We keep getting asked for a small robot arm by garment finishers, labs and packing benches. They have one table, one person and a lot of dull picking and laying down. I want a six-axis collaborative arm with a two-finger gripper and a wrist camera, sold as one unit, about 1,500 a year. It should carry 3 kg at 500 mm from the base axis, gripper and camera included, and come back to a spot within 0.1 mm. The big joints should do half a turn a second and the wrists a full turn. Base, shoulder and wrists need a full turn each way, and the last wrist should turn endlessly. The gripper has to take things 75 mm wide, close right down on a single layer of cloth, and keep hold if the power goes. The arm mustn't drop then either.

It works next to people without a fence, so think ISO 10218 and ISO/TS 15066. There's steam and splashing: IP64 up to the tool face, 0 to 50 °C. Keep it under 14 kg with the gripper so one person can move it. The base gets a 160 mm square, cable gland included, and bolts to our table plate with four M6 on a 110 mm circle. The tool face is ISO 9409-1-50-4-M6. It runs from our existing control box: 48 V, 240 W continuous, RS-485. A service technician should be able to swap a board or a joint on site with hand tools.

Aim for a build cost of €6,500 complete. We have turning, milling, grinding and gear cutting in house, plus a board assembly line. For the rest there are the usual outside firms: foundries, forges, sheet metal, extrusion, plastics, rubber, springs, printing, plating and heat treatment.

# The design

**What full stretch asks of the joints**

Of the 3 kg, the gripper and camera take about 1 kg, so the fingers carry 2 kg. I set the upper arm at 243.65 mm and the forearm at 213.25 mm between axes, with wrist offsets of 85.35 mm. Fingers pointing down at the table then reach about 540 mm from the base axis.

The worst load comes with everything stretched level. The 2 kg then lies 0.70 m from the shoulder axis and makes 2 × 9.81 × 0.70 = 13.7 N m. With the gripper and the arm's own links I estimate 39 N m at the shoulder, 20 at the elbow and 7.5 at the first wrist.

**One joint, three sizes**

Motors in the foot with belts up the arm would lighten the wrists. But belts would have to cross joints that turn a full turn each way, and would fill the space that the wires need. So each joint has its own motor.

For the gear, a planetary box is cheaper, but even 1 arc minute of backlash is 0.2 mm at 0.70 m, twice the allowed error. I take strain wave gears with a crossed roller bearing, ratio 101. An 18-bit encoder on the output resolves 0.017 mm at that distance.

Six joints of the shoulder's size would need only one set of parts. Each wrist would then gain about 1.2 kg, though, and the arm would pass 14 kg. Six different sizes would need six sets of tools. I settle on one layout in three sizes: large for base and shoulder, medium for the elbow, small for the wrists.

| | Large | Medium | Small |
|---|---|---|---|
| Gear, rated / peak, N m | 31 / 56 | 10 / 28 | 5 / 12 |
| Motor, N m | 0.65 | 0.32 | 0.15 |
| Motor need at 70% gear efficiency | 0.55 | 0.28 | 0.11 |

Holding still, the motors suffice and the gears stay under their peak. Speeding up adds to both, and the shoulder's gear has only 56 − 39 = 17 N m to spare, so the controller's acceleration limits have to be worked out, as has the motors' heat at 50 °C. Full stretch is also above the gears' life rating. Wear goes roughly with the cube of torque, so the elbow at 20 N m would last an eighth of its rated life. A larger elbow gear would cure that and take the housing from 75 to 90 mm across. I kept the smaller one and limited heavy loads far out, but the brief's load needs a third large joint there, 31 N m against 20, and the medium size drops out. The shoulder bears about 34 N m with that load, above its own 31, before the elbow's added weight; it needs a stronger gear unless its mean load over a working cycle stays under 31. The same goes for the first two wrists with the fingers level: the first bears 7.5 N m against 5, which leaves under a third of its rated life, and at the second the 2 kg alone makes 4.6.

At half a turn a second the large motor runs at 30 × 101 = 3,030 rpm; the wrist motors run at 6,060.

**Stopping when the power goes**

A power-off friction brake in each joint is heavy and costly. The price aim decides for a toothed wheel on the motor shaft and a spring-loaded pin, held back by a 2 W solenoid. The wheel is clamped between two stamped bronze washers, so it slips instead of breaking the gear.

For the large joint, a dry friction of 0.2 and the spring at its weakest give 2 × 0.2 × 85 N × 13 mm × 101 = 45 N m, against 39 needed. The price of this brake is play before the pin catches: up to 60° of motor, or 0.6° of arm, at the three larger joints, and 1.2° at the wrists, whose wheels have three teeth so that the pin has time to drop. At full stretch this play alone lets the fingers sink about 17 mm. That can trap a hand, so shoulder, elbow and first two wrists need power-off friction brakes after all, able to stop the moving arm; the 10 mm under the drive boards may be too low for them.

**Shells, limbs and seams**

The T-shaped housings are A356, gravity cast and then bored. Milling 9,000 a year from solid wastes most of the metal. Pressure die casting needs dearer tools, and its trapped gas makes heat treatment risky. All bores that align gear, stator and rear bearing step down from the output end, so one clamping cuts them. The elbow's quarter bend is cast likewise.

The tubes, foot and tool flange are turned from 6061. The upper tube is 66 mm across with a 3 mm wall; 56 N m stresses it to 6 MPa, so stiffness sets its size. The foot is 128 mm across, enough for the 110 mm bolt circle.

Inside, the output flanges are stainless 420, with a ground collar for the main seal. The rotor shafts are 42CrMo4. Rear plates are laser cut, and the lids are moulded PP.

Every seam is a spigot in a socket with radial screws and a clocking pin, and has an O-ring behind the screws. A stretched rubber band covers the heads. At turning seams it presses on a PTFE ring. Foam gaskets seal the lids.

**Wires through a turning arm**

48 V and RS-485 run from board to board through a tube inside each spinning motor shaft. The tube turns only with the joint's output. Rubber bushes, or the foot's cable gland, grip the wires on both sides of a joint, so they twist between the bushes and not at the plugs. Where a joint turns a full turn each way, each power pole is two fine wires. The last wrist has a slip ring.

Each drive board has a second processor. The motor bridge and the brake solenoid need both processors to agree.

The gripper and camera use a separate cable strapped outside the arm. That spares the slip ring a USB line, but the cable's slack then limits the joints. For full turns its wires must run inside the arm and through a larger slip ring with USB. The 4 mm cable doesn't fit beside the 2.2 mm bundle in a wrist tube's 5 mm mouth, so they must go in singly; room and twist are to be tested.

**Fingers for cloth**

Jaws on slides would stay parallel simply, but lint gets onto rails. I use linkages on hardened pins in PTFE-lined bushes. Their parallelograms keep the pads parallel, and a sprung outer link lets a fingertip wrap round a thick object. The opening is 85 mm. The facings meet at 46.1° and the drive has travel up to 47°, another 0.9 mm for each finger. So the silicone faces press on each other, and one layer of cloth is pinched.

One worm between two bronze sectors drives both fingers. Its lead angle is 4.7°, so it holds without power as long as tooth friction stays above about 0.08. Grease can take it lower, so the gripper motor needs a power-off brake, and the gripper must grow longer, as only 1 mm is free behind that motor. At the motor's peak the grip would be 235 N. Each sector would push 235 × 57 / 24.5 = 547 N, so the worm's 6002 bearing is chosen for about 1,100 N. But 235 N can hurt a hand, where 140 N is allowed, so the gripper's controller must limit the motor to 0.35 N m at most, a quarter of the peak that the model still allows. With tooth friction as low as 0.04, each sector then pushes 350 / (2 × 6.1 × tan 7.1°) = 230 N. The grip is strongest with the fingers open, 230 × 24.5 / 43 = 131 N. With tooth friction at 0.12 the closed fingers still grip with 58 N, and 2 kg between silicone faces needs about 20 N at a friction of 0.5. The worm is case-hardened 16MnCr5; the palm, base and links are milled or turned 6061, and the knuckles 7075.

**Building it and opening it again**

Each joint is built and tested on the bench: motor and gear from the output end, brake, board and encoder from behind. The arm then goes together from the foot outward. The lids go on once the wires are plugged in. The gripper, the camera and the outer cable's straps come last. For service, the drive board comes out under the lid, because its outer openings run to its edge and the plugs on the tube's wires pass through its middle. A joint comes off as a unit by its radial screws.

**Against the brief**

- Load, 3 kg at 500 mm: missed as a continuous rating. Held still, gears stay under peak, but the elbow is above its 10 N m: the 3 kg alone makes about 8.5 N m there (3 × 9.81 × 0.29), and the wrists add over 3. The shoulder is above its 31 too: 14.7 for the 3 kg at 0.50 m, and about 19 for the links (39 less 20 for load and gripper at full stretch). So are the first two wrists with the fingers level: 7.5 against 5 at the first, and 4.6 at the second before the gripper's weight.
- Reach: met, about 540 mm with the fingers down at the table.
- Speed: 180 and 360°/s by gearing, to be tested under load. Shoulder, elbow and wrist all lifting at full speed would take about 230 W before losses, so the controller must stagger such moves.
- Turning range: met by the bare joints, 360° each way and endless at the last wrist; how long the wires bear that twist is to be tested. On a table the shoulder misses its full turn, because its axis is 152 mm high and the elbow lies 244 mm out. Does the buyer need it there? Also missed with the gripper's cable strapped on, when the user must limit base, shoulder and wrists to its slack. The elbow stops at 160° each way, where the wrist meets the shoulder.
- Return within 0.1 mm: to be tested.
- Gripper: 85 mm opening and closing on cloth are met. Holding without power is missed by the worm alone, since greased bronze lies close to the friction limit; to be tested with the brake.
- Arm held without power: missed by the sink given above. Beyond that the pins hold by calculation, with a 15% margin at the shoulder before the elbow's added weight; the friction brakes must be sized with it and tested.
- ISO 10218 and ISO/TS 15066: missed by the grip and by the arm's sink without power, else to be tested. The torque limit would keep a steady grip between the pads to 131 N, where 140 N is allowed on a hand; at a tooth friction of 0.03 it would be 143 N, so the limit must be set lower, from measured grips. But a single finger that presses a hand against something fixed gets the worm's whole push, up to 2 × 143 = 286 N. Fast closing adds the motor's momentum, and one fault in the gripper's controller can lift the limit. A guard against all three has to be worked out. So has the arm's speed near people: at full stretch the shoulder alone moves the fingers at 3.14 × 0.70 = 2.2 m/s, and the controller must hold them to what ISO/TS 15066 allows for the moving mass.
- IP64 and 0 to 50 °C: to be tested. The gripper and camera are not splash-proof.
- Mass: open. The estimate of 12 kg as drawn leaves 2 kg for the larger elbow, the brakes and perhaps stronger gears at shoulder and wrists.
- Base: met, 128 × 143 mm with the gland, four M6 on 110 mm.
- Tool face: met, four M6 on 50 mm with a 31.5 mm recess and a 6 mm pin.
- Control box: 48 V and RS-485 met; 240 W met only with planned moves. The gripper's cable also needs 24 V at 1.5 A and a USB port at the control box, which is still to be confirmed.
- Service on site: provided for, to be tried by a technician.
- Cost: not costed. The shared joint layout, cast housings and bought gear and motor sets serve it; the cheap pin brakes can stay only at the base and the last wrist.

**Still open**

- These changes aren't in the model that follows yet.
- Brakes, the guard on the grip and the speed limit near people hold up its release for safety, elbow, shoulder and wrist gears and cable for the brief.
- Mass and cost must be added up again.

design.py (build123d, millimetres) builds the pieces and their assembly, and ends with product, the parts list, where each made piece names the folder of its shop programs. Its other words: bodies: what moves as one, the first standing still; joins: how the copies of a body hold; joints: a tree, each at 0 in the pose drawn; stops: copies that meet at the end of a range; loops: pins that close a linkage; couples: gears, screws, belts and cables; followers: pushed along until they touch; springs: their two ends; cables: drawn only; order: each copy with the way it comes from, and how far; show: about six seconds of the product at work; stands: false if it is held, hung or bolted down; mounted: what a wall, door or bench holds; yearly: how many are made in a year; spec: the ratings, loads, sizes and flows of such a product; drives: what moves each axis; tools: tool points with their payload; harnesses: wires and cables with their ends, holds and runs, cut to length. Part 1 of 4:

FILE: design.py
"""Six-axis collaborative arm, 3 kg at 500 mm, with a two-finger gripper and a wrist camera."""

import math
from functools import cache
from math import acos, atan, atan2, cos, degrees, hypot, pi, radians, sin, sqrt, tan
from types import SimpleNamespace

from build123d import *


# ---------------------------------------------------------------- axes and pose
SHOULDER_HEIGHT, SHOULDER_OFFSET, UPPER_ARM, ELBOW_OFFSET, FOREARM, WRIST_OFFSET, TOOL_OFFSET = 151.9, 119.85, 243.65, 92.85, 213.25, 85.35, 81.9
UPPER_ARM_LEAN, FOREARM_RISE, WRIST_RISE, TOOL_LEAN = 33, 20, 4, 1

# ---------------------------------------------------------------- the three sizes of joint
# A joint's z runs along its axis from the output to the lid, its x through the side port.
JOINT_SIZES = dict(
    name=("Large", "Medium", "Small"),
    r=(45, 37.5, 32),  # barrel and port
    end=(55, 44.5, 43.5),  # centre to the barrel's output end
    port=(64, 53, 41),  # centre to the port's mouth
    band=(10, 8, 8),  # width of the seam band, and depth of the socket under it
    spigot=(81, 68, 57),
    seam_m=(4, 3, 3), seam_length=(10, 8, 8), seam_n=(10, 8, 6), seam_head=(7.5, 5.6, 5.6), screw_in=(5.6, 4.6, 4.6),  # radial DIN 965 screws under the band
    rim=(28, 22.5, 25), slant=(21, 23, 15),  # the lid's seat: height on the axis, and slope
    crown=(54, 49, 44), shoulder=(9, 9, 7), lid_wall=(2, 2, 1.6),
    post_r=(36, 29, 25), post_m=(3, 3, 2.5), post_af=(5.5, 5.5, 4.5),  # the three columns of standoffs
    middle_post=(15, 13, 12), top_post=(10, 6, 5), lid_screw=(8, 6, 5),
    room=(41.5, 35, 29.5), board_r=(40, 34, 28.5), plate_r=(23, 20, 15.5),
    gear_size=(17, 14, 11), gear_d=(80, 70, 59), gear_length=(26.5, 23.5, 20), gear_front=(-55, -44, -43),  # size 11 is to order: the stock unit is 62 across
    teeth_d=(43.2, 35.6, 28), spline_d=(60, 50, 42), spline_w=(6.5, 6, 5), race_d=(66, 56, 47),
    gear_m=(3, 3, 2.5), gear_n=(12, 8, 8), gear_circle=(74, 64, 53.5), gear_screw=(25, 20, 16),
    output_circle=(54, 44, 36), output_screw=(16, 16, 12), web=(5, 5, 4),
    motor_d=(60, 50, 40), stack=(13, 10, 12), coil=(4, 4, 3.5), gap_d=(43, 35, 26), rotor_bore=(33, 26, 17),
    bearing=(6804, 6802, 6801), shaft=(20, 15, 12), bearing_d=(32, 24, 21), bearing_w=(7, 5, 5), inner_ring=(23.8, 17.9, 14.9),
    seal_d=(28, 21, 18), seal_w=(4, 3, 3), shaft_bore=(14, 11, 9), tube_d=(10, 10, 8), tube_bore=(7, 7, 6),
    hub_press=(0.06, 0.05, 0.04),  # the aluminium encoder hub stays tight on its hot steel shaft
    star_r=(19, 15, 12), lead_hole=(6, 5, 5), plug_r=(33, 27, 23.5),
    motor_nm=(0.65, 0.32, 0.15), amps=(4.2, 2, 1.9),
    track_d=(68, 58, 48),  # the output flange's collar, on which the main seal runs
    # The brakes run dry. At a friction of 0.25 they slip at 66, 34 and 14 N m. At 0.2 and the loosest stack they hold 45, 23 and 9.5, where the loaded
    # arm asks 39, 20 and 7.5; at 0.3 and the tightest they slip at 86, 45 and 18, where the gears bear 110, 54 and 25 for a moment.
    washer_d=(31, 23, 18), spring_d=(25, 19, 16), brake_spring=(100, 70, 36),
    star_teeth=(6, 6, 3),  # at a wrist's 6,060 rpm a gap takes 2.5 ms to pass, and the pin drops 1.3 into it
    clip_t=(1.2, 1, 1), clip_groove=(19, 14.3, 11.5), clip_lug=(4, 3.6, 3.3), clip_back=(2.6, 2.2, 1.8), clip_hole=(2, 1.7, 1.7),  # DIN 471
    rated=(31, 10, 5), peak=(56, 28, 12), speed=(180, 180, 360),  # rated: the gear's, for its life at 2,000 rpm
)
LARGE, MEDIUM, SMALL = SIZES = [SimpleNamespace(**{key: row[k] for key, row in JOINT_SIZES.items()}) for k in range(3)]
# The bearing at the wire tube's rear end, and the cup that holds it in the rear plate
ARM_TAIL = LARGE.tail = MEDIUM.tail = SimpleNamespace(name="Arm", bearing="6700-2Z", shaft=10, bearing_d=15, bearing_w=4, inner_ring=11.4, cup_d=17.5, neck=13)
WRIST_TAIL = SMALL.tail = SimpleNamespace(name="Wrist", bearing="MR128-2Z", shaft=8, bearing_d=12, bearing_w=3.5, inner_ring=9.2, cup_d=14.4, neck=12)
RATIO = 101  # flexspline held, circular spline as the output
SEAM_GAP, WEAR_RING, BAND_T, HEAD_SINK = 0.85, 0.5, 0.6, 0.25
BAND_REACH, BAND_PRESS = SEAM_GAP - WEAR_RING, 0.2  # the band bridges the parting line, and its edge presses on the wear ring or the tube's shoulder
CLOCK_PIN, CLOCK_LENGTH, CLOCK_OUT, CLOCK_IN, CLOCK_NOTCH = 3, 6, 2.5, 2, 4  # the pin that clocks each seam
SLIP, SPIGOT_PLAY, BOND, BEARING_BOND, LEAD_IN = 0.04, 0.08, 0.05, 0.02, 0.4  # play on the diameter, and the chamfer that starts a fit
PILOT, PUSH = 0.02, 0.01  # play of what centres a gear or an encoder
TIGHT, LIGHT_PRESS, BEARING_PRESS, PIN_PRESS, SEAL_PRESS, BAND_STRETCH = 0.05, 0.02, 0.008, 0.01, 0.2, 1  # interference on the diameter
SEAM_CORD, SEAM_CHAMFER = 1, 1.4  # each spigot's chamfer squeezes an O-ring by 18% into its socket's corner, behind the screws and the notch
MAIN_SEAL_W, MAIN_SEAL_IN, TRACK_W = 4, 0.4, 3.6
LIP_SLOPE, LIP_LEAD, NOSE_ROOM = 25, 1.2, 0.8  # the cones that open the seals' lips; on the wave generator it starts LIP_LEAD before the gear's face
NOSE_COLLAR_W, NOSE_COLLAR_T = 2, 0.5  # joins the wave generator's nose to its cam, under the floor that the shaft is pressed onto
SCREW_SEAL_T, SCREW_SEAL_GAP = 0.6, 0.5  # under the lid screws' heads, free and fitted
CROWN_SLANT, LID_TAPER, BEAD_H, BEAD_OUT, SKIRT_GAP = 4, 1.6, 2.9, 0.5, 0.4
GASKET_T, GASKET_GAP, GASKET_IN, GASKET_W = 3, 2, 0.7, 3
SHIELD_T, BRIM_T, MOTOR_WALL, WALL_STOCK, PORT_LEDGE, WAVE_GAP = 2.5, 2, 3, 0.8, 1.5, 0.8
BOARD_POST, BOARD_T, PLATE_T, STUD = 10, 1.6, 2, 6
SPRING_FREE, SPRING_H, SPRING_PLAY, SPACER_NOSE = 5.5, 2.5, 0.4, 0.4  # the brake's stack scatters from 0.26 tight to 0.44 loose: +9 to -15% of the force
STAR_T, WASHER_T, HUB_T, DISC_T, RING_T, RING_HUB, RING_GAP = 1.5, 0.5, 1.9, 0.5, 2, 4.5, 0.5
SHAFT_FLAT, CLIP_ROOM, DISC_PILOT, CUP_FLOOR = 0.6, 1.4, 2, 1.1
POST_ANGLES, POCKETS = (55, 180, 305), ((-43, 43), (67, 113), (122, 168), (192, 238), (247, 293))
SOLENOID_ANGLE, RING_SCREW_ANGLE, LEAD_ANGLE = 125, 136, 245
SOLENOID, SOLENOID_EARS, PIN_HEIGHT, PIN_STROKE, SOLENOID_LEAD = (14, 9, 6.5), ((4.5, -7), (4.5, 7)), 3, 3, 10
READ_HEAD, READ_HEAD_SCREWS, READ_HEAD_HOLE = (14, 9, 3), (1.3, 5.4), 2.2
BUSH_HOLE, BUSH_BORE, TUBE_SLOT, SLIP_RING_SCREWS = 8, 2.2, 2, ((0, -12), (0, 12))
BUSH_NECK, BUSH_GRIP, BUSH_SLIT = 4.5, 2, 0.1  # the wire bush stands above the rear plate and grips at its top
NOTCH_THROAT, LEAD_SLOT, BRAKE_LEAD_HOLE = 6.5, 2, 3  # the drive board's openings all run out to its edge
PLUG_ANGLES = dict(J1=-30, J2=28, J3=78, J4=104, J5=212, J6=155, J7=268)  # port power and data, tube power and data, motor, brake, read head
ENCODER_NETS = ("+3V3", "GND", "CS_ENC", "SCK", "MOSI", "MISO")
for j in SIZES:
    j.face = -(j.end + SEAM_GAP + j.band)  # the output flange's end face
    j.seat = j.gear_front + j.gear_length  # where the flexspline's brim lies on the housing
    j.ring_front = j.seat - j.gear_screw + 2 * j.gear_m
    j.stack_front = j.seat + SHIELD_T + 1 + j.coil
    j.wall = j.stack_front + j.stack + j.coil + 1  # inner face of the rear wall
    j.deck = j.wall + j.bearing_w + 2  # its outer face
    j.floor = j.seat + 4 * j.gear_m  # of the pockets between the ribs
    j.star = j.deck + 2
    j.spring, j.flat, j.clip = j.star - WASHER_T - SPRING_H, j.star - WASHER_T - 0.8, j.star + STAR_T + WASHER_T
    j.hub = j.clip + CLIP_ROOM
    j.board = j.deck + BOARD_POST
    j.plate = j.board + BOARD_T + j.middle_post
    j.boss = j.plate + PLATE_T + j.top_post
    j.mouth_d, j.shield_d, j.main_seal = max(j.spigot, j.gear_d) + 1, j.motor_d + 4, j.gear_front + MAIN_SEAL_IN
    j.lead_r, j.track_r, j.notch_r = (j.motor_d + j.gap_d) / 4, j.star_r - 2.5, j.board_r - BUSH_HOLE / 2
    j.ring_r, j.ring, j.tube_end = j.post_r - 14.5, j.plate - READ_HEAD[2] - RING_GAP - RING_T, j.plate - CUP_FLOOR - 0.3

# ---------------------------------------------------------------- foot, tubes, elbow counterpart, tool flange
FOOT_R, FOOT_RIM, FOOT_NECK, FOOT_H = 64, 15, 82, SHOULDER_HEIGHT - LARGE.end - SEAM_GAP
FOOT_CIRCLE, FOOT_HOLE, FLUTE_CIRCLE, FLUTE_D, FOOT_LUG, FOOT_PIN = 110, 6.6, 113, 16, 10, 5
FOOT_BORE, COVER_R, COVER_RECESS, COVER_T, COVER_CIRCLE, COVER_SEAL, COVER_SEAL_ROOM = 41, 50, 4, 1.5, 93, 2, 1.5
COVER_SCREWS, GLAND_HEIGHT, GLAND_SEAT, GLAND_SPOT = 6, 24, 57, 22
FOOT_BREAK, LUG_SINK = 0.3, 118  # the chamfer on the edges that a hand meets, and the angle of the bolt holes' mouths
EARTH_R, EARTH_TILT, EARTH_SPOT, EARTH_THREAD, EARTH_WASHER = 43.5, 45, 12, 8.5, 0.5
UPPER_TUBE_D, FOREARM_TUBE_D, TUBE_WALL, COLLAR, SPIGOT_WALL = 66, 54, 3, 3, 5.5
BEND_IN, BEND_OUT = ELBOW_OFFSET - MEDIUM.end - SEAM_GAP, 52  # the counterpart's corner to its two mouths
TOOL_LENGTH = TOOL_OFFSET - SMALL.end - SEAM_GAP
TOOL_D, TOOL_STEP, TOOL_CIRCLE, TOOL_RECESS, TOOL_RECESS_DEPTH, TOOL_PIN, TOOL_THREAD = 63, 6.5, 50, 31.5, 6, 6, 8  # ISO 9409-1-50-4-M6
TOOL_FLOOR, SOCKET_Z, SOCKET_SEAT, TOOL_SINK = -11.5, -16, 30.8, 0.6
TOOL_BOARD_R, TOOL_SPACER, TOOL_BOARD_SCREWS, TOOL_PLUGS = 25.5, 3, ((-21, 0), (21, 0), (0, 21)), ((-13, -9), (0, -6))
TOOL_NETS = ("AI2", "AI3", "DI1", "DI0", "+24V", "DO1", "DO0", "GND")

# ---------------------------------------------------------------- camera bracket and gripper, measured from the tool face
GRIPPER_R, BRACKET_T, COUPLING_END, BASE_END = 37.5, 6, 19.8, 52.5
ARM_W, ARM_IN, ARM_T, ARM_END, ARM_CHANNEL, ARM_NOTCH, ARM_SCREW_X = 40, 39.5, 8, 58, 22, 44, 15.5
CAMERA_AT, CAMERA_LEAD = (-4, 55), (0, 26)
COUPLING_FLOOR, GRIPPER_ROOM, BASE_CIRCLE, MOTOR_FACE, PALM_SCREW_SEAT = 11.5, 29.5, 66, 35, 40
GEARHEAD_D, GEARHEAD_LENGTH, MOTOR_D, MOTOR_LENGTH, MOTOR_FLANGE, MOTOR_CIRCLE = 32, 23, 27, 17, 3, 39
CONTROLLER_R, CONTROLLER_SPACER, CONTROLLER_SCREWS = 28.5, 8, ((18, 18), (-18, -18), (18, -18))
CONTROLLER_Z, CONTROLLER_PLUGS = MOTOR_FACE - CONTROLLER_SPACER - BOARD_T, dict(J1=(21, 180), J2=(21, 90), J3=(22.5, 270))  # lead, motor, camera
LAMP_D, LAMP_Z, LAMP_ANGLE = 3, 23.5, 90
GRIPPER_DOWEL, DOWEL_LENGTH, BASE_DOWELS, PALM_DOWEL_X = 3, 8, (30, 180), 19.5
BLEND_R, BLEND_END = 4, 29  # between base and palm
CORD_D, CORD_Z, CORD_ANGLE, CORD_HOLE, CORD_GRIP = 4, 15.5, -16, 6, 3.7
PALM_T, PALM_SLOT, WORM_CHANNEL = 12, 5.8, 7.7
PALM = ((35.5, BASE_END), (36, 65), (40, 73), (38, 81), (29, 95), (17, 106))
# Two lips on each side close the gear's room to within 1 of the knuckle's hub, and keep its grease in
PALM_ROOM = ((24, BASE_END - 8), (24, 61), (29.5, 67.3, 1), (48, 65.5), (48, 97), (28.2, 82.2, 0.3), (27, 92), (22, 97.5))
PALM_SCREWS, PALM_FEET = ((-30.5, 56.8), (30.5, 56.8)), ((-24.8, 8.8), (24.8, 8.8))
KNUCKLE_PIVOT, INNER_PIVOT, KNUCKLE_END, LOBE, STOP_LENGTH = (30.6, 74.7), (12.7, 81.2), (62.1, 70.6), (56, 81.5), 10
SWING = (37.6, 43)  # both arms of the parallelogram
HEEL, TOE = [(x + SWING[0], y + SWING[1]) for x, y in (KNUCKLE_PIVOT, INNER_PIVOT)]
KNUCKLE_W, SECTOR_W, LINK_W, LINK_R, INNER_W, TIP_W, SIDE_PLAY, PIN_RUN, KEY_PIN = 11, 6, 26, 6, 38, 14, 0.2, 5, 3
PIN_D = PIN_RUN - 0.02  # the pivot pins are 5 f7
OPENING, PAD_T, FACING_T, PAD_W, PAD_FROM, PAD_TO, TIP_T, TIP_END, PAD_SCREWS, GRIP_TRAVEL = 85, 4.5, 2, 22, 131.5, 169, 6, 163, (140, 156), 47  # the facings meet at 46.1
PIN_TIGHT, STOP_D, STOP_SEAT, LOBE_HOLE, LINK_HOLE, LINK_HOLE_IN = PIN_D - LIGHT_PRESS, 4, 2.2, 3.5, 2, 8
PIVOT_PINS, PIN_CENTRE = {"Knuckle pin": 20, "Link pin": LINK_W, "Palm pin": 14}, (1.25, 2.65)  # lengths; the centre hole and its mouth
PIVOT_BUSH_D = 7  # H7 seat for a wrapped bush to ISO 3547
OVERRUN, OPEN_STOP_OUT, WRAP, WRAP_AT = 1, 11.5, 30, 30  # the opening stops stand 1 degree past open; 30 degrees shut, the outer links can give 30
COIL_WIRE, COIL_R, COIL_PITCH, COIL_LEGS, COIL_PRELOAD, COIL_POCKET, LEG_SLOT, LEG_ROOM = 1, 3.4, 1.2, (10, 4.7), 28, (8.6, 5.8), 2.5, (8, 1.8)  # the fingers' springs
MODULE, SECTOR_TEETH, SECTOR_SPAN, SECTOR_KEY, SECTOR_HUB, SECTOR_BACK, SECTOR_WAIST = 1, 49, 62, 9, 6.8, 72, (8.2, 38)
SECTOR_R = MODULE * (SECTOR_TEETH / 2 + 1)
WORM_R = KNUCKLE_PIVOT[0] - MODULE * SECTOR_TEETH / 2
WORM_FROM, WORM_TO, WORM_BEARING, WORM_COLLAR, MOTOR_SHAFT = 65, 85, 41.5, 35.5, 6
THRUST = SimpleNamespace(shaft=15, bearing_d=32, bearing_w=9, inner_ring=20.4)  # 6002, for the worm's 1,100 N
WORM_TIP_D, WORM_TIP_PLAY, WORM_END, TIP_BEARING_Z, TIP_BEARING, TIP_BEARING_R = 6, 0.03, 96.5, 92, (14, 8, 18), 3.2  # one finger alone puts 460 N on it, 10 MPa
TIP_BEARING_PLAY = 0.1  # the block finds the worm's line; at the end of this play the 6002 is tilted 5 minutes
HELIX = degrees(atan(MODULE / 2 / WORM_R))
CLEAR = {2: 2.4, 2.5: 2.9, 3: 3.4, 4: 4.5, 6: 6.6}
PITCH = {2: 0.4, 2.5: 0.45, 3: 0.5, 4: 0.7, 6: 1}
UP, DOWN = (Align.CENTER, Align.CENTER, Align.MIN), (Align.CENTER, Align.CENTER, Align.MAX)


# ---------------------------------------------------------------- sketches and features that many pieces share
def polar(r, angle, z=0):
    return r * cos(radians(angle)), r * sin(radians(angle)), z


def half_section(points):
    """Half of a turned piece, from (radius, z) or (radius, z, corner radius)."""
    with BuildSketch(Plane.XZ) as section:
        with BuildLine():
            Polyline(*[p[:2] for p in points], close=True)
        make_face()
        for r, z, corner in (p for p in points if len(p) > 2):
            fillet(section.vertices().sort_by_distance((r, z, 0))[0], corner)
    return section.sketch


def ring_section(bore, outside, z0, z1):
    return half_section([(bore / 2, z0), (outside / 2, z0), (outside / 2, z1), (bore / 2, z1)])


def hull(*circles):
    """The outline round circles (centre, radius), given counterclockwise."""
    with BuildSketch() as shape:
        corners = []
        for (a, ra), (b, rb) in zip(circles, circles[1:] + circles[:1]):
            out = atan2(b[1] - a[1], b[0] - a[0]) - acos((ra - rb) / hypot(b[0] - a[0], b[1] - a[1]))
            corners += [(c[0] + r * cos(out), c[1] + r * sin(out)) for c, r in ((a, ra), (b, rb))]
        with BuildLine():
            for k in range(0, len(corners), 2):
                side = Line(corners[k], corners[k + 1])
                TangentArc(corners[k + 1], corners[(k + 2) % len(corners)], tangent=side % 1)
        make_face()
    return shape.sketch


def slanted(height, angle):
    return Plane((0, 0, height), (cos(radians(angle)), 0, sin(radians(angle))), (-sin(radians(angle)), 0, cos(radians(angle))))


def circle_of(d, n, z=0, start=0):
    return [Pos(polar(d / 2, start + k * 360 / n, z)) for k in range(n)]


def posts(j, z):
    return [Rot(0, 0, a) * Pos(j.post_r, 0, z) for a in POST_ANGLES]


FLIP = Rot(180, 0, 0)


def seam_screws(j, mouth):
    """The heads of a seam's radial screws. A mouth's z points out of its socket."""
    return [mouth * Rot(0, 0, (k + 0.5) * 360 / j.seam_n) * Pos(j.r - BAND_T - HEAD_SINK, 0, -j.screw_in) * Rot(0, 90, 0) for k in range(j.seam_n)]


def clock_pin(j, mouth):
    """The foot of the radial pin in a spigot. It lies on the mouth's x, in the socket's notch."""
    return mouth * Pos(j.spigot / 2 + CLOCK_OUT - CLOCK_LENGTH, 0, -CLOCK_IN) * Rot(0, 90, 0)


def seam_ring(j, mouth):
    return mouth * Pos(0, 0, SEAM_CHAMFER * (1 - sqrt(0.5)) - j.band)


def port_mouth(j):
    return Pos(j.port, 0, 0) * Rot(0, 90, 180)


def output_mouth(j):
    return Pos(0, 0, -j.end - SEAM_GAP)


def countersunk_hole(m, depth, above=1, head=None):
    r = head / 2 if head else 1.12 * m
    with BuildPart() as hole:
        revolve(half_section([(0, above), (r, above), (r, 0), (CLEAR[m] / 2, CLEAR[m] / 2 - r), (CLEAR[m] / 2, -depth), (0, -depth)]), Axis.Z)
    return hole.part


def clock_hole():
    r = (CLOCK_PIN - PIN_PRESS) / 2
    with BuildPart() as hole:
        revolve(half_section([(0, -0.6 * r), (r, 0), (r, CLOCK_LENGTH), (0, CLOCK_LENGTH)]), Axis.Z)
    return hole.part


def tapped_hole(m, depth):
    """With the tap drill's run-out and point."""
    core, tip = (m - PITCH[m]) / 2, -depth - 1.6 * PITCH[m] - 0.3 * m
    with BuildPart() as hole:
        revolve(half_section([(0, 0), (m / 2, 0), (m / 2, -depth), (core, -depth), (core, tip), (0, tip - 0.6 * core)]), Axis.Z)
    return hole.part


def seam_openings(j):
    """Through a socket's wall: the countersunk holes, and the notch for the clocking pin."""
    with BuildPart() as openings:
        with Locations(*seam_screws(j, Pos())):
            add(countersunk_hole(j.seam_m, 5, 0.5, j.seam_head))
        with Locations((j.spigot / 2 - 1, 0, -CLOCK_NOTCH)):
            Box(7, CLOCK_PIN + SLIP, CLOCK_NOTCH + 1, align=(Align.MIN, Align.CENTER, Align.MIN))
    return openings.part


def seam_socket(j):
    """What is cut away to make a socket: the bore for the spigot, the step for the band, and the openings."""
    r = j.spigot / 2
    with BuildPart() as socket:
        revolve(half_section([(0, -j.band), (r, -j.band), (r, -LEAD_IN), (r + LEAD_IN, 0), (j.r - BAND_T, 0), (j.r - BAND_T, -j.band), (j.r + 1, -j.band), (j.r + 1, 6), (0, 6)]), Axis.Z)
        add(seam_openings(j))
    return socket.part


# ---------------------------------------------------------------- housings and lids
def tee(j, stock=0):
    """Barrel and port as one skin. The blend between them is tight in the crotch and wide on the flanks."""
    with BuildPart() as skin:
        for k in range(-8, 9):
            a = radians(k * 87 / 8)
            w, blend = j.r * cos(a), 0.8 + 0.45 * j.r * sin(a) ** 2
            end, port, top = -j.end - stock, j.port + stock, j.r + 8
            with BuildSketch(Plane.XZ.offset(j.r * sin(a))):
                with BuildLine():
                    Polyline((w, w + blend), (w, top), (-w, top), (-w, end), (w, end), (w, -w - blend))
                    RadiusArc((w, -w - blend), (w + blend, -w), blend)
                    Polyline((w + blend, -w), (port, -w), (port, w), (w + blend, w))
                    RadiusArc((w + blend, w), (w, w + blend), blend)
                make_face()
        loft()
    return skin.part


def cored_rooms(j):
    """The rooms that stay as cast: the pockets between the ribs round the motor, and the wires' way in from the port."""
    sleeve, outer, port = j.motor_d / 2 + MOTOR_WALL, j.room - WALL_STOCK, j.spigot / 2 - PORT_LEDGE
    with BuildPart() as rooms:
        with BuildSketch(Plane.YZ):
            Circle(port)
        extrude(amount=j.port + 3)
        Cylinder(j.r - 0.3, 4 * j.r, mode=Mode.SUBTRACT, rotation=(0, 0, 180))
        with BuildSketch(Plane.YZ):
            with Locations((0, j.floor + 1)):
                RectangleRounded(0.7 * j.r, port - 2 - j.floor - 1, 6, align=(Align.CENTER, Align.MIN))
        extrude(amount=j.r + 0.5)
        Cylinder(sleeve + 1, 4 * j.r, mode=Mode.SUBTRACT, rotation=(0, 0, 180))
        with BuildSketch(Plane.XY.offset(j.floor)) as pockets:
            for start, stop in POCKETS:
                with BuildLine():
                    a, b = CenterArc((0, 0), sleeve, start, stop - start), CenterArc((0, 0), outer, start, stop - start)
                    Line(a @ 0, b @ 0), Line(a @ 1, b @ 1)
                make_face()
            fillet(pockets.vertices(), 2)
        extrude(amount=j.deck + 2 - j.floor)
        fillet([e for e in rooms.edges() if all(abs((e @ t).Z - j.floor) < 0.01 for t in (0, 0.5, 1))], 1.5)
    return rooms.part


def housing_bores(j):
    """Diameter and floor of each step, from the output end: main seal, gear, shield, stator, end winding, rear bearing, shaft."""
    return [(j.mouth_d, j.main_seal + MAIN_SEAL_W), (j.gear_d, j.seat), (j.shield_d, j.seat + SHIELD_T), (j.motor_d, j.stack_front + j.stack),
            (j.motor_d - 2, j.wall), (j.bearing_d, j.wall + j.bearing_w + WAVE_GAP), (j.bearing_d - 3, j.deck + 1)]


def solenoid_place(j):
    return Rot(0, 0, SOLENOID_ANGLE) * Pos(j.star_r + 1.5, 0, j.deck)


def solenoid_screws(j, z=0):
    return [solenoid_place(j) * Pos(x, y, z) for x, y in SOLENOID_EARS]


def gear_screws(j, z):
    return circle_of(j.gear_circle, j.gear_n, z, 180 / j.gear_n)


def make_housing(j):
    steps, z = [(0, -j.end)], -j.end
    for k, (d, floor) in enumerate(housing_bores(j)):
        steps += ([(d / 2, z)] if k in (4, 6) else [(d / 2 + 0.3, z), (d / 2, z + 0.3)]) + [(d / 2, floor)]
        z = floor
    with BuildPart() as housing:
        add(tee(j))
        split(bisect_by=slanted(j.rim, j.slant), keep=Keep.BOTTOM)
        add(cored_rooms(j), mode=Mode.SUBTRACT)
        revolve(half_section(steps + [(0, z)]), Axis.Z, mode=Mode.SUBTRACT)
        with Locations((0, 0, j.deck)):  # the room for the brake and the electronics
            Cylinder(j.room, 2 * j.r, align=UP, mode=Mode.SUBTRACT, rotation=(0, 0, 180))
        with Locations(port_mouth(j)):
            add(seam_socket(j), mode=Mode.SUBTRACT)
        with Locations(*gear_screws(j, j.seat)):
            Cylinder(j.gear_m / 2, 2 * j.gear_m + 1, align=UP, mode=Mode.SUBTRACT)
        with Locations(*posts(j, j.deck)):
            Cylinder(j.post_m / 2, STUD + 1, align=DOWN, mode=Mode.SUBTRACT)
        with Locations(*solenoid_screws(j)):
            Cylinder(1, 4.5, align=DOWN, mode=Mode.SUBTRACT)
        with Locations(polar(j.lead_r - 0.5, LEAD_ANGLE, j.deck)):  # the motor's leads
            Cylinder(j.lead_hole / 2, j.deck - j.wall, align=DOWN, mode=Mode.SUBTRACT)
    return housing.part


def lid_seat(j, lift=0):
    return slanted(j.rim + SKIRT_GAP / cos(radians(j.slant)) + lift, j.slant)


def lid_body(j, inset=0):
    """The lid's outer form, or the room that lies inset inside it."""
    r = j.r - 0.3 - inset
    with BuildPart() as body:
        with BuildSketch(lid_seat(j, -inset / 4)):
            Ellipse(r / cos(radians(j.slant)), r)
        with BuildSketch(slanted(j.crown - inset, CROWN_SLANT)):
            Ellipse((r - LID_TAPER) / cos(radians(CROWN_SLANT)), r - LID_TAPER)
        loft(ruled=True)
        fillet(body.faces().filter_by(GeomType.PLANE).sort_by(Axis.Z)[-1].edges(), j.shoulder - inset)
    return body.part


def screw_pocket(j):
    r, seat = j.post_m + 0.3, j.boss + j.lid_wall
    with BuildPart() as pocket:
        revolve(half_section([(0, j.boss), (CLEAR[j.post_m] / 2, j.boss), (CLEAR[j.post_m] / 2, seat), (r, seat, 0.4), (r + 0.6, seat + 12), (0, seat + 12)]), Axis.Z)
    return pocket.part


def gasket_room(j):
    """The rebate behind the lid's skirt."""
    with BuildPart() as room:
        for gap, r in ((0, j.r - 0.3), (GASKET_GAP, j.r - 0.4)):
            with BuildSketch(slanted(j.rim + gap / cos(radians(j.slant)), j.slant)):
                Ellipse(r / cos(radians(j.slant)), r)
        loft(ruled=True)
    return room.part


def make_lid(j):
    boss, bead = j.post_m + 0.3 + 0.7 * j.lid_wall, j.r + BEAD_OUT
    with BuildPart() as room:
        add(lid_body(j, j.lid_wall))
        with Locations(*posts(j, j.boss)):
            Cone(boss, boss + 0.7, 14, align=UP, mode=Mode.SUBTRACT)
    with BuildPart() as lid:
        add(lid_body(j))
        with BuildSketch(lid_seat(j)):  # the bead round the rim
            Ellipse(bead / cos(radians(j.slant)), bead)
        with BuildSketch(lid_seat(j, BEAD_H)):
            Ellipse((bead - 0.1) / cos(radians(j.slant)), bead - 0.1)
        loft(ruled=True)
        add(room.part, mode=Mode.SUBTRACT)
        add(gasket_room(j), mode=Mode.SUBTRACT)
        with Locations(*posts(j, 0)):
            add(screw_pocket(j), mode=Mode.SUBTRACT)
    return lid.part


def make_lid_gasket(j):
    with BuildPart() as gasket:
        with BuildSketch():
            with Locations((GASKET_GAP / 2 * tan(radians(j.slant)), 0)):
                for r, mode in ((j.r - GASKET_IN, Mode.ADD), (j.r - GASKET_IN - GASKET_W, Mode.SUBTRACT)):
                    Ellipse(r / cos(radians(j.slant)), r, mode=mode)
        extrude(amount=GASKET_T)
    return gasket.part


def make_seam_band(j):
    inside, outside, edge = j.r - BAND_T - BAND_STRETCH / 2, j.r + 0.2, BAND_REACH + BAND_PRESS  # stretched onto its step
    with BuildPart() as band:
        revolve(half_section([(inside, -j.band), (outside, -j.band, 0.5), (outside, edge, 0.5), (inside, edge)]), Axis.Z)
    return band.part


def make_wear_ring(j):
    with BuildPart() as ring:
        revolve(ring_section(j.spigot + 0.3, 2 * j.r, 0, WEAR_RING), Axis.Z)
    return ring.part


# ---------------------------------------------------------------- made pieces inside a joint
def lip_cone(length):
    return length * tan(radians(LIP_SLOPE))


def flange_profile(j):
    r, tube, back, seal, c = (j.spigot - SPIGOT_PLAY) / 2, (j.tube_d - PUSH - LIGHT_PRESS) / 2, j.gear_front + j.spline_w - 0.3, j.gear_front - j.seal_w, LEAD_IN
    track, cone, lip, room = j.track_d / 2, j.gear_front + TRACK_W, j.tube_bore / 2 + 0.25, seal - NOSE_ROOM
    outside = [(r - SEAM_CHAMFER, j.face), (r, j.face + SEAM_CHAMFER), (r, j.gear_front), (track, j.gear_front), (track, cone), (track - lip_cone(back - cone), back)]
    inside = [(lip + c, j.face), (lip, j.face + c), (lip, j.face + 1), (tube, j.face + 1), (tube, room - c), (tube + c, room), (j.shaft / 2 + 0.5, room), (j.shaft / 2 + 0.5, seal),
              (j.seal_d / 2, seal), (j.seal_d / 2, j.gear_front - c), (j.seal_d / 2 + c, j.gear_front), (j.spline_d / 2, j.gear_front), (j.spline_d / 2, back - c), (j.spline_d / 2 + c, back)]
    return outside, inside


def flange_recess(j):
    """Inner radius, outer radius and floor of the ring-shaped recess for the screw heads."""
    return j.seal_d / 2 + 2.5, j.spigot / 2 - SPIGOT_WALL, j.gear_front - j.web


def turned(profile):
    outside, inside = profile
    return half_section(outside + inside[::-1])


def make_output_flange(j):
    inner, outer, floor = flange_recess(j)
    with BuildPart() as flange:
        revolve(turned(flange_profile(j)), Axis.Z)
        revolve(ring_section(2 * inner, 2 * outer, j.face, floor), Axis.Z, mode=Mode.SUBTRACT)
        revolve(ring_section(j.track_d - 0.4, j.track_d + 1, j.gear_front, j.gear_front + RELIEF), Axis.Z, mode=Mode.SUBTRACT)
        with Locations(*circle_of(j.output_circle, j.gear_n, floor)):
            Cylinder(CLEAR[j.gear_m] / 2, j.web, align=UP, mode=Mode.SUBTRACT)
        with Locations(*seam_screws(j, output_mouth(j))):
            add(tapped_hole(j.seam_m, j.seam_length + 1), mode=Mode.SUBTRACT)
        with Locations(clock_pin(j, output_mouth(j))):
            add(clock_hole(), mode=Mode.SUBTRACT)
    return flange.part


def shield_profile(j):
    r, hub, back, c = (j.shield_d + TIGHT) / 2, j.bearing_d / 2 + 2, j.seat + SHIELD_T, LEAD_IN
    step, seat = back - j.bearing_w, (j.bearing_d + BEARING_BOND) / 2
    lip = step - 0.5 - j.seal_w
    outside = [(hub - c, lip - 1), (hub, lip - 1 + c), (hub, j.seat + 0.1), (r, j.seat + 0.1), (r, back - c), (r - c, back)]
    inside = [(j.shaft / 2 + 1, lip - 1), (j.shaft / 2 + 1, lip), (j.seal_d / 2, lip), (j.seal_d / 2, step), (seat, step), (seat, back - c), (seat + c, back)]
    return outside, inside


def make_front_shield(j):
    with BuildPart() as shield:
        revolve(turned(shield_profile(j)), Axis.Z)
    return shield.part


DOG_W, DOG_H = 4, 2  # the slot in the shaft's nose that drives the wave generator
RELIEF, CLIP_PLAY = 1, 0.1  # for the wheel that grinds the journals, and for the circlip in its groove


def shaft_profile(j):
    r, step, seat, c = (j.shaft + BEARING_PRESS) / 2, j.inner_ring / 2 - 0.2, (j.rotor_bore - BOND) / 2, 0.3
    nose, front, magnets, end = j.gear_front + 1, j.seat + SHIELD_T, j.stack_front - 1, j.hub + HUB_T
    outside = [(r - lip_cone(LIP_LEAD), nose), (r, nose + LIP_LEAD), (r, front), (step, front), (step, front + 1), (seat + 1, front + 1), (seat + 1, magnets), (seat, magnets),
               (seat, magnets + j.stack + 2), (seat - c, magnets + j.stack + 2 + c), (step, magnets + j.stack + 2 + c), (step, j.wall), (r, j.wall), (r, end - c), (r - c, end)]
    return outside, [(j.shaft_bore / 2, nose), (j.shaft_bore / 2, end)]


def make_rotor_shaft(j):
    with BuildPart() as shaft:
        revolve(turned(shaft_profile(j)), Axis.Z)
        for z in (j.seat + SHIELD_T - RELIEF, j.wall):
            revolve(ring_section(j.shaft - 0.4, j.shaft + 1, z, z + RELIEF), Axis.Z, mode=Mode.SUBTRACT)
        with Locations((0, 0, j.gear_front + 1)):
            Box(2 * j.shaft, DOG_W, DOG_H, align=UP, mode=Mode.SUBTRACT)
        revolve(ring_section(j.clip_groove, j.shaft + 1, j.clip - CLIP_PLAY, j.clip + j.clip_t), Axis.Z, mode=Mode.SUBTRACT)
        with Locations((0, SHAFT_FLAT - j.shaft / 2, j.flat)):  # the flat that drives the friction washers
            Box(j.shaft, 2, BOARD_POST, align=(Align.CENTER, Align.MAX, Align.MIN), mode=Mode.SUBTRACT)
    return shaft.part


def wire_tube_profile(j):
    r, bore, z0, z1, c = (j.tube_d - PUSH) / 2, j.tube_bore / 2, j.face + 1, j.tube_end, 0.3
    return [(r - c, z0), (r, z0 + c), (r, z1 - c), (r - c, z1)], [(bore, z0), (bore, z1)]


def make_wire_tube(j):  # keeps the wires off the spinning shaft, and brings the output's angle to the board
    with BuildPart() as tube:
        revolve(turned(wire_tube_profile(j)), Axis.Z)
        if j is SMALL:  # drives the third wrist's slip ring
            with Locations((0, 0, j.tube_end)):
                Box(2 * j.tube_d, TUBE_SLOT, TUBE_SLOT, align=DOWN, mode=Mode.SUBTRACT)
    return tube.part


def make_brake_wheel(j):
    with BuildPart() as wheel:
        with BuildSketch() as star:
            Circle(j.star_r - 3)
            with PolarLocations(j.star_r - 3, j.star_teeth, 180 / j.star_teeth):
                Rectangle(5.6, 3)
            fillet(star.vertices(), 0.8)
            Circle(j.shaft / 2 + 0.15, mode=Mode.SUBTRACT)
        extrude(amount=STAR_T)
    return wheel.part


def spacer_profile(j):
    bore, nose, collar, length = j.shaft / 2 + 0.05, j.inner_ring / 2 - 0.2, j.spring_d / 2, j.spring - j.wall - j.bearing_w
    return [(nose, 0), (nose, SPACER_NOSE), (collar, SPACER_NOSE), (collar, length)], [(bore, 0), (bore, length)]


def make_brake_spacer(j):  # seats the brake's spring on the rear bearing's inner ring
    with BuildPart() as spacer:
        revolve(turned(spacer_profile(j)), Axis.Z)
    return spacer.part


def make_friction_washer(j):
    with BuildPart() as washer:
        with BuildSketch():
            Circle(j.washer_d / 2)
            Circle(j.shaft / 2 + 0.1, mode=Mode.SUBTRACT)
            with Locations((0, SHAFT_FLAT - j.shaft / 2 - 0.1)):
                Rectangle(j.shaft / 2, 1, align=(Align.CENTER, Align.MAX))
        extrude(amount=WASHER_T)
    return washer.part


def hub_profile(j):
    """Its lip stops on the shaft's end, and centres the disc. The pilot swells to its size as the hub is pressed on."""
    r, bore, pilot, lip, top = j.shaft / 2 + 4, (j.shaft - j.hub_press) / 2, (j.shaft + DISC_PILOT - j.hub_press) / 2, j.shaft_bore / 2 + 0.25, HUB_T + DISC_T
    return [(r, 0), (r, HUB_T), (pilot, HUB_T), (pilot, top)], [(bore + 0.3, 0), (bore, 0.3), (bore, HUB_T), (lip, HUB_T), (lip, top)]


def make_encoder_hub(j):
    with BuildPart() as hub:
        revolve(turned(hub_profile(j)), Axis.Z)
    return hub.part


def cup_profile(t):
    r, neck, seat, mouth, c = t.cup_d / 2, (t.neck + TIGHT) / 2, (t.bearing_d - PIN_PRESS) / 2, -CUP_FLOOR - t.bearing_w, 0.3
    return ([(r, mouth), (r, 0), (neck, 0), (neck, PLATE_T - c), (neck - c, PLATE_T)],
            [(seat + c, mouth), (seat, mouth + c), (seat, -CUP_FLOOR), (seat - 0.7, -CUP_FLOOR), (BUSH_HOLE / 2 + 1.1, 0), (BUSH_HOLE / 2, 0), (BUSH_HOLE / 2, PLATE_T)])


def make_bearing_cup(t):  # centres the rear plate, and with it the read head, on the wire tube
    with BuildPart() as cup:
        revolve(turned(cup_profile(t)), Axis.Z)
    return cup.part


def read_head_place(j):
    return Rot(0, 0, POST_ANGLES[-1]) * Pos(j.ring_r + 4, 0)


def read_head_screws(j, z=0):
    return [read_head_place(j) * Pos(x, 0, z) for x in READ_HEAD_SCREWS]


def make_rear_plate(j):
    with BuildPart() as plate:
        with BuildSketch() as outline:
            Circle(j.plate_r)
            for a in POST_ANGLES:
                add(hull(((0, 0), 7), (polar(j.post_r, a)[:2], j.post_m + 0.6)))
            fillet([v for v in outline.vertices() if abs(hypot(v.X, v.Y) - j.plate_r) < 0.01], 3)
            Circle(j.tail.neck / 2, mode=Mode.SUBTRACT)
            with Locations(*posts(j, 0)):
                Circle(CLEAR[j.post_m] / 2, mode=Mode.SUBTRACT)
            for k in range(int(j.plate_r - 6) // 4):  # curved slots let the middle give along the axis
                for a in (0, 180):
                    SlotArc(Edge.make_circle(j.tail.neck / 2 + 2.75 + 3.5 * k, start_angle=a + 90 * k + 28, end_angle=a + 90 * k + 152), 1.6, mode=Mode.SUBTRACT)
            with Locations(*read_head_screws(j)):
                Circle(READ_HEAD_HOLE / 2, mode=Mode.SUBTRACT)
            if j is SMALL:
                with Locations(*SLIP_RING_SCREWS):
                    Circle(1, mode=Mode.SUBTRACT)
        extrude(amount=PLATE_T)
    return plate.part


def make_drive_board(j):
    """The port's wires come up through a bush in its notch. The motor's and the brake's leads slip in from the edge, with their plugs on."""
    openings = ((0, j.notch_r, BUSH_HOLE, NOTCH_THROAT), (LEAD_ANGLE, j.lead_r + 1, j.lead_hole, LEAD_SLOT), (SOLENOID_ANGLE, j.star_r + 1.5 + SOLENOID_LEAD, BRAKE_LEAD_HOLE, LEAD_SLOT))
    with BuildPart() as board:
        with BuildSketch():
            Circle(j.board_r)
            for angle, r, d, throat in openings:
                with Locations(Rot(0, 0, angle) * Pos(r, 0)):
                    Circle(d / 2, mode=Mode.SUBTRACT)
                    Rectangle(j.board_r, throat, align=(Align.MIN, Align.CENTER), mode=Mode.SUBTRACT)
            Circle(j.tube_d / 2 + 1, mode=Mode.SUBTRACT)
            with Locations(*posts(j, 0)):
                Circle(j.post_m / 2 + 0.15, mode=Mode.SUBTRACT)
        extrude(amount=BOARD_T)
    return board.part


# ---------------------------------------------------------------- bought pieces inside a joint
def make_flexspline(j):
    r, brim = j.teeth_d / 2 - 0.1, j.race_d / 2 - 3.5  # the fine teeth are drawn as smooth faces
    with BuildPart() as hat:
        revolve(half_section([(r - 0.6, j.gear_front + 0.5), (r, j.gear_front + 0.5), (r, j.gear_front + j.spline_w), (r - 0.2, j.gear_front + j.spline_w + 1), (r - 0.2, j.seat - BRIM_T, 1),
                              ((j.gear_d - PILOT) / 2, j.seat - BRIM_T), ((j.gear_d - PILOT) / 2, j.seat), (brim, j.seat), (brim, j.seat - BRIM_T + 0.4), (r - 0.6, j.seat - BRIM_T + 0.4, 1.4)]), Axis.Z)
        with Locations(*gear_screws(j, j.seat)):
            Hole(CLEAR[j.gear_m] / 2)
    return hat.part


def make_circular_spline(j):
    with BuildPart() as ring:
        revolve(ring_section(j.teeth_d + 0.1, j.spline_d - SLIP, j.gear_front, j.gear_front + j.spline_w), Axis.Z)
        chamfer(ring.edges().filter_by(GeomType.CIRCLE), LEAD_IN)
        with Locations(*circle_of(j.output_circle, j.gear_n, j.gear_front)):
            Hole(CLEAR[j.gear_m] / 2)
    return ring.part


def puller_holes(j):
    return circle_of(j.teeth_d - 8, 2, j.gear_front + j.spline_w, 90)


def make_wave_generator(j):
    r, z, back, bore = j.teeth_d / 2 - 0.8, j.gear_front, j.gear_front + j.spline_w, (j.shaft - LIGHT_PRESS) / 2  # bored N6: the fit bears the gear's thrust both ways
    nose = z - j.seal_w - NOSE_ROOM / 2  # hardened and ground for the output seal
    collar_r, collar = j.shaft / 2 + NOSE_COLLAR_W, z + 0.7 - NOSE_COLLAR_T
    with BuildPart() as cam:
        with BuildSketch(Plane.YZ):  # driving dogs, with a lead-in
            w, top = (DOG_W - SLIP) / 2, z + DOG_H + 0.7
            Polygon((-w, z + 1), (w, z + 1), (w, top - LEAD_IN), (w - LEAD_IN, top), (LEAD_IN - w, top), (-w, top - LEAD_IN), align=None)
        extrude(amount=bore + 0.5, both=True)
        Hole(j.shaft_bore / 2, -z)
        revolve(half_section([(j.shaft_bore / 2, nose), (j.shaft / 2 - lip_cone(z - LIP_LEAD - nose), nose), (j.shaft / 2, z - LIP_LEAD),
                              (j.shaft / 2, collar), (collar_r - NOSE_COLLAR_T, collar), (collar_r, z + 0.7), (r - 1.1, z + 0.7), (r - 1.1, z + 1.7), (r - 0.5, z + 1.7), (r - 0.5, z + 0.7),
                              (r, z + 0.7), (r, back), (bore + 2, back), (bore + 2, back + 3), (bore + LEAD_IN, back + 3), (bore, back + 3 - LEAD_IN), (bore, z + 1), (j.shaft_bore / 2, z + 1)]), Axis.Z)
        with Locations(*puller_holes(j)):  # two M2 for the puller
            Hole(1)
    return cam.part


def make_main_bearing_outer(j):
    with BuildPart() as ring:
        revolve(ring_section(j.race_d + 0.1, j.gear_d - PILOT, j.ring_front, j.seat - BRIM_T), Axis.Z)
        with Locations(*gear_screws(j, j.seat)):
            Hole(CLEAR[j.gear_m] / 2)
    return ring.part


def make_main_bearing_inner(j):
    with BuildPart() as ring:
        revolve(ring_section(j.teeth_d + 2.5, j.race_d, j.gear_front + j.spline_w, j.seat - BRIM_T - 1), Axis.Z)
        with Locations(*circle_of(j.output_circle, j.gear_n, j.gear_front + j.spline_w)):
            Cylinder(j.gear_m / 2, 2 * j.gear_m, align=UP, mode=Mode.SUBTRACT)
    return ring.part


def make_stator(j):
    with BuildPart() as stack:
        with BuildSketch(Plane.XY.offset(j.stack_front)):
            Circle((j.motor_d - BOND) / 2)
            Circle(j.gap_d / 2, mode=Mode.SUBTRACT)
            with PolarLocations(j.gap_d / 2, 18):
                Rectangle(1.6, 1, mode=Mode.SUBTRACT)
        extrude(amount=j.stack)
    return stack.part


def make_windings(j):
    with BuildPart() as windings:
        for z in (j.stack_front - j.coil, j.stack_front + j.stack):
            revolve(ring_section(j.gap_d + 2, j.motor_d - 3.2, z, z + j.coil), Axis.Z)
        ends = windings.edges().filter_by(GeomType.CIRCLE).group_by(Axis.Z)
        chamfer(ends[0] + ends[-1], 1)
    return windings.part


def make_rotor(j):
    with BuildPart() as rotor:
        with BuildSketch(Plane.XY.offset(j.stack_front - 1)):
            Circle(j.gap_d / 2 - 0.5)
            Circle(j.rotor_bore / 2, mode=Mode.SUBTRACT)
            with PolarLocations(j.gap_d / 2 - 0.5, 16):  # between the magnets
                Rectangle(3, 0.5, mode=Mode.SUBTRACT)
        extrude(amount=j.stack + 2)
    return rotor.part


def make_ring(bore, outside, width):
    with BuildPart() as ring:
        revolve(ring_section(bore, outside, 0, width), Axis.Z)
    return ring.part


def ball_row(j, play=0):  # the balls and their cage are drawn as one ring
    r = min(j.bearing_w / 4, (j.bearing_d - j.shaft) / 6)
    with BuildSketch(Plane.XZ) as ball:
        with Locations((j.inner_ring / 2 + min(0.75, 0.6 * r), j.bearing_w / 2)):
            Circle(r + play)
    return ball.sketch


def make_bearing_inner(j):
    with BuildPart() as ring:
        revolve(ring_section(j.shaft, j.inner_ring, 0, j.bearing_w), Axis.Z)
        chamfer(ring.edges().filter_by(GeomType.CIRCLE).group_by(SortBy.RADIUS)[0], 0.3)
        revolve(ball_row(j, 0.02), Axis.Z, mode=Mode.SUBTRACT)
    return ring.part


def make_bearing_outer(j):
    with BuildPart() as ring:
        revolve(ring_section(j.inner_ring + 0.4, j.bearing_d, 0, j.bearing_w), Axis.Z)
        chamfer(ring.edges().filter_by(GeomType.CIRCLE).group_by(SortBy.RADIUS)[-1], 0.3)
        revolve(ball_row(j), Axis.Z)
    return ring.part


def make_shaft_seal(j):
    r, out, w = j.shaft / 2, (j.seal_d + SEAL_PRESS) / 2, j.seal_w
    with BuildPart() as seal:
        revolve(half_section([(r + 0.6, 0), (out - 0.3, 0), (out, 0.3), (out, w), (out - 0.8, w), (out - 0.8, 1), (r + 1.3, 1), (r + 1, w - 0.4), (r, w - 0.4), (r, w - 1.2)]), Axis.Z)
    return seal.part


def make_main_seal(j):  # a dust lip and a grease lip, drawn as they sit on the flange
    r, out, w = j.track_d / 2, (j.mouth_d + SEAL_PRESS) / 2, MAIN_SEAL_W
    with BuildPart() as seal:
        revolve(half_section([(r + 1.5, 0), (out, 0), (out, w - 0.8), (out - 0.3, w), (out - 1.2, w), (out - 1.2, 1.2), (r + 2, 1.2), (r + 1.6, 3.2), (r + 0.6, 3.2),
                              (r, 2.6), (r, 2.2), (r + 0.6, 1.5), (r, 1.1), (r, 0.8)]), Axis.Z)
    return seal.part


def make_brake_spring(j):  # crest to crest, with flat ends, drawn at its fitted height
    with BuildPart() as spring:
        revolve(ring_section(j.shaft + SPRING_PLAY, j.spring_d, 0, SPRING_H), Axis.Z)
        for row in range(1, 5):
            for angle in (0, 90):
                with BuildSketch(Plane.XZ.rotated((0, 0, angle + 45 * row))):
                    with Locations((0, row * SPRING_H / 5)):
                        Polygon((-0.3 * j.shaft, 0), (0, -0.2), (0.3 * j.shaft, 0), (0, 0.2))
                extrude(amount=j.spring_d, both=True, mode=Mode.SUBTRACT)
    return spring.part


def make_circlip(j):  # DIN 471; its gap lies over the shaft's flat
    r, lug = j.clip_groove / 2, j.clip_lug
    with BuildPart() as clip:
        with BuildSketch() as flat:
            with Locations((0, 0.2 * j.clip_back)):
                Circle(r + 0.8 * j.clip_back)
            Rectangle(3 * lug, 2 * r, align=(Align.CENTER, Align.MAX))
            Circle(r + lug, mode=Mode.INTERSECT)
            Circle(r, mode=Mode.SUBTRACT)
            Rectangle(lug, 2 * r, align=(Align.CENTER, Align.MAX), mode=Mode.SUBTRACT)
            fillet([v for v in flat.vertices() if v.Y < -r / 2], 0.3)
            with Locations(*[(x, -sqrt((r + lug - j.clip_hole) ** 2 - lug ** 2)) for x in (-lug, lug)]):
                Circle(j.clip_hole / 2, mode=Mode.SUBTRACT)
        extrude(amount=j.clip_t)
    return clip.part


def make_solenoid():
    with BuildPart() as solenoid:
        Box(*SOLENOID, align=(Align.MIN, Align.CENTER, Align.MIN))
        extrude(hull(*[(ear, 2.3) for ear in SOLENOID_EARS]), 1.5, dir=(0, 0, 1))
        with Locations(*SOLENOID_EARS):
            Hole(CLEAR[2] / 2)
        with BuildSketch(Plane.YZ):
            with Locations((0, PIN_HEIGHT)):
                Circle(1.55)
        extrude(amount=12, mode=Mode.SUBTRACT)
    return solenoid.part

def make_brake_pin():  # drawn pulled back, as it is during work
    with BuildPart() as pin:
        with BuildSketch(Plane.YZ.offset(-0.9)):
            with Locations((0, PIN_HEIGHT)):
                Circle(1.5)
        extrude(amount=12.9)
    return pin.part


def ring_screw(j):
    return Rot(0, 0, RING_SCREW_ANGLE) * Pos(j.tube_d / 2 + 3, 0, j.ring - RING_HUB + 2) * Rot(0, 90, 0)


def make_encoder_ring(j):  # set to its gap with a feeler; it comes off to free the board
    bore, hub, recess, floor = j.tube_d / 2, j.tail.cup_d / 2 + 1.5, j.tail.cup_d / 2 + 0.4, j.ring - 0.3  # the bearing cup dips into it
    with BuildPart() as ring:
        revolve(half_section([(bore, j.ring - RING_HUB), (hub, j.ring - RING_HUB), (hub, j.ring), (j.ring_r, j.ring), (j.ring_r, j.ring + RING_T),
                              (recess, j.ring + RING_T), (recess, floor), (bore, floor)]), Axis.Z)
        with Locations(ring_screw(j)):
            Cylinder(1, 8, mode=Mode.SUBTRACT)
    return ring.part


def make_reader():
    with BuildPart() as reader:
        Box(4, 4, 1.2, align=UP)
    return reader.part


READ_HEAD_SOCKET = Pos(2.2, -READ_HEAD[1] / 2, -READ_HEAD[2] - 1.45) * Rot(90, 0, 0) * Rot(0, 0, 90)


def make_read_head():
    with BuildPart() as head:
        Box(*READ_HEAD, align=DOWN)
        with Locations(READ_HEAD_SOCKET):
            Box(2.9, 8, 4.2, align=DOWN)
        with Locations(*[(x, 0) for x in READ_HEAD_SCREWS]):
            Cylinder(1, READ_HEAD[2] + 0.5, align=DOWN, mode=Mode.SUBTRACT)
    return head.part


def make_standoff(j, length):
    with BuildPart() as standoff:
        with BuildSketch():
            RegularPolygon(j.post_af / 2, 6, major_radius=False, rotation=30)
        extrude(amount=length)
        Cylinder(j.post_m / 2, STUD, align=DOWN)
        with Locations((0, 0, length)):
            Cylinder(j.post_m / 2, min(length - 0.8, 7), align=DOWN, mode=Mode.SUBTRACT)
    return standoff.part


def make_grommet(bore, hole, wall):
    r = hole / 2
    with BuildPart() as grommet:
        revolve(half_section([(bore / 2, -1), (r + 1, -1), (r + 1, 0), (r, 0), (r, wall), (r + 1, wall), (r + 0.5, wall + 1), (bore / 2, wall + 1)]), Axis.Z)
    return grommet.part


def make_port_bush():  # slit, so that it goes round a finished lead; it takes twist and tug off the plugs
    with BuildPart() as bush:
        add(make_grommet(BUSH_BORE, BUSH_HOLE, BOARD_T))
        Box(BUSH_HOLE, BUSH_SLIT, 4 * BUSH_NECK, align=(Align.MIN, Align.CENTER, Align.CENTER), mode=Mode.SUBTRACT)
    return bush.part


def make_wire_bush():  # slit likewise; below its grip the wires are free to twist
    r, bore, free, top = BUSH_HOLE / 2, BUSH_BORE / 2, BUSH_BORE / 2 + 0.9, PLATE_T + BUSH_NECK
    with BuildPart() as bush:
        revolve(half_section([(free, -1), (r + 1, -1), (r + 1, 0), (r, 0), (r, PLATE_T), (r + 1, PLATE_T), (r + 0.5, PLATE_T + 1), (r - 0.5, PLATE_T + 1), (r - 1, top, 0.5),
                              (bore, top), (bore, top - BUSH_GRIP), (free, top - BUSH_GRIP - 0.5)]), Axis.Z)
        Box(BUSH_HOLE, BUSH_SLIT, 4 * BUSH_NECK, align=(Align.MIN, Align.CENTER, Align.CENTER), mode=Mode.SUBTRACT)
    return bush.part


def make_wire_liner(j):  # keeps the wires off the flange's edge
    r, z = j.tube_bore / 2, j.face
    with BuildPart() as liner:
        revolve(half_section([(r - 0.5, z - 0.8, 0.7), (r + 1.5, z - 0.8), (r + 1.5, z), (r, z), (r, z + 2.5), (r + 0.15, z + 2.5), (r - 0.2, z + 5), (r - 0.5, z + 4)]), Axis.Z)
    return liner.part


SLIP_RING_R, SLIP_RING_H, SLIP_RING_NOSE, SLIP_RING_EAR, SLIP_RING_SHAFT = 9, 7, 8, 2, 5.6


def make_slip_ring_stator():
    with BuildPart() as case:
        Cylinder(SLIP_RING_R, SLIP_RING_H, align=UP)
        extrude(hull(*[(ear, 2.5) for ear in SLIP_RING_SCREWS]), SLIP_RING_EAR, dir=(0, 0, 1))
        with Locations(*SLIP_RING_SCREWS):
            Hole(CLEAR[2] / 2)
        Cylinder(SLIP_RING_SHAFT / 2 + 0.05, SLIP_RING_H - 1, align=UP, mode=Mode.SUBTRACT)
    return case.part


def make_slip_ring_rotor():
    with BuildPart() as rotor:
        with Locations((0, 0, -SLIP_RING_NOSE)):
            Cylinder(SLIP_RING_SHAFT / 2, SLIP_RING_NOSE + SLIP_RING_H - 1.1, align=UP)
        with Locations((0, 0, SMALL.tube_end - TUBE_SLOT + 0.3 - SMALL.plate - PLATE_T)):  # its driver lies in the wire tube's slot
            Box(SMALL.tube_d - 0.5, TUBE_SLOT - 0.1, 2.5, align=UP)
    return rotor.part


# ---------------------------------------------------------------- foot, tubes, elbow counterpart and tool end
def socket_profile(j, mouth):
    """Outside and inside of a turned socket whose mouth looks up."""
    r, floor = j.spigot / 2, mouth - j.band
    return [(j.r, floor), (j.r - BAND_T, floor), (j.r - BAND_T, mouth)], [(r - PORT_LEDGE, floor), (r, floor), (r, mouth - LEAD_IN), (r + LEAD_IN, mouth)]


def foot_profile():
    outside, inside = socket_profile(LARGE, FOOT_H)
    return ([(FOOT_R - 0.5, 0), (FOOT_R, 0.5), (FOOT_R, FOOT_RIM, 20), (LARGE.r, FOOT_NECK, 20)] + outside,
            [(COVER_R + 0.3 + FOOT_BREAK, 0), (COVER_R + 0.3, FOOT_BREAK), (COVER_R + 0.3, COVER_RECESS), (FOOT_BORE + COVER_SEAL + 0.4, COVER_RECESS),
             (FOOT_BORE + COVER_SEAL + 0.4, COVER_RECESS + COVER_SEAL_ROOM), (FOOT_BORE - 0.4, COVER_RECESS + COVER_SEAL_ROOM)] + inside)


GLAND = Pos(0, GLAND_SEAT, GLAND_HEIGHT) * Rot(-90, 0, 0)
EARTH = Pos(-EARTH_R, 0, GLAND_HEIGHT) * Rot(0, 180 - EARTH_TILT, 0)  # it leans, so that a driver reaches it through the sole


def foot_recesses():
    """The flutes for the four M6 bolts, and the seat of the cable gland."""
    with BuildPart() as recesses:
        with BuildSketch(Plane.XY.offset(FOOT_LUG)):
            with PolarLocations(FLUTE_CIRCLE / 2 + 10, 4, 45):
                SlotCenterToCenter(20, FLUTE_D)
        extrude(amount=FOOT_NECK)
        with Locations(GLAND):
            Cylinder(GLAND_SPOT / 2, 10, align=UP)
    return recesses.part


def make_foot():
    with BuildPart() as foot:
        revolve(turned(foot_profile()), Axis.Z)
        add(foot_recesses(), mode=Mode.SUBTRACT)
        chamfer(foot.edges(Select.NEW), FOOT_BREAK)
        with Locations((0, 0, FOOT_H)):
            add(seam_openings(LARGE), mode=Mode.SUBTRACT)
        with Locations(*circle_of(FOOT_CIRCLE, 4, FOOT_LUG, 45)):
            CounterSinkHole(FOOT_HOLE / 2, FOOT_HOLE / 2 + FOOT_BREAK, FOOT_LUG, LUG_SINK)
        with Locations(*circle_of(FOOT_CIRCLE, 2)):
            Cylinder(FOOT_PIN / 2, 8, align=UP, mode=Mode.SUBTRACT)
        chamfer([e for e in foot.edges().group_by(Axis.Z)[0] if e.radius < FOOT_HOLE], FOOT_BREAK)
        with Locations(*circle_of(COVER_CIRCLE, COVER_SCREWS, COVER_RECESS, 30)):
            Cylinder(1.5, 6, align=UP, mode=Mode.SUBTRACT)
        with Locations(GLAND):  # M12 x 1.5 for the cable gland
            Cylinder(6, 20, align=DOWN, mode=Mode.SUBTRACT)
        with Locations(EARTH):  # a bare seat and M4 for the earth lead
            Cylinder(EARTH_SPOT / 2, 20, align=UP, mode=Mode.SUBTRACT)
            add(tapped_hole(4, EARTH_THREAD), mode=Mode.SUBTRACT)
    return foot.part


def make_foot_cover():
    with BuildPart() as cover:
        Cylinder(COVER_R, COVER_T, align=UP)
        with Locations(*circle_of(COVER_CIRCLE, COVER_SCREWS, 0, 30)):
            Hole(CLEAR[3] / 2)
    return cover.part


def make_gland():
    with BuildPart() as gland:
        revolve(half_section([(3.3, -8), (6, -8), (6, 5.5), (8.4, 5.5), (8.4, 16), (6, 22), (3.3, 22)]), Axis.Z)
        with BuildSketch():
            RegularPolygon(7.5, 6, major_radius=False)
            Circle(3.3, mode=Mode.SUBTRACT)
        extrude(amount=3.5)
    return gland.part


UPPER_TUBE = (UPPER_TUBE_D, LARGE, MEDIUM, UPPER_ARM - LARGE.port - MEDIUM.port)
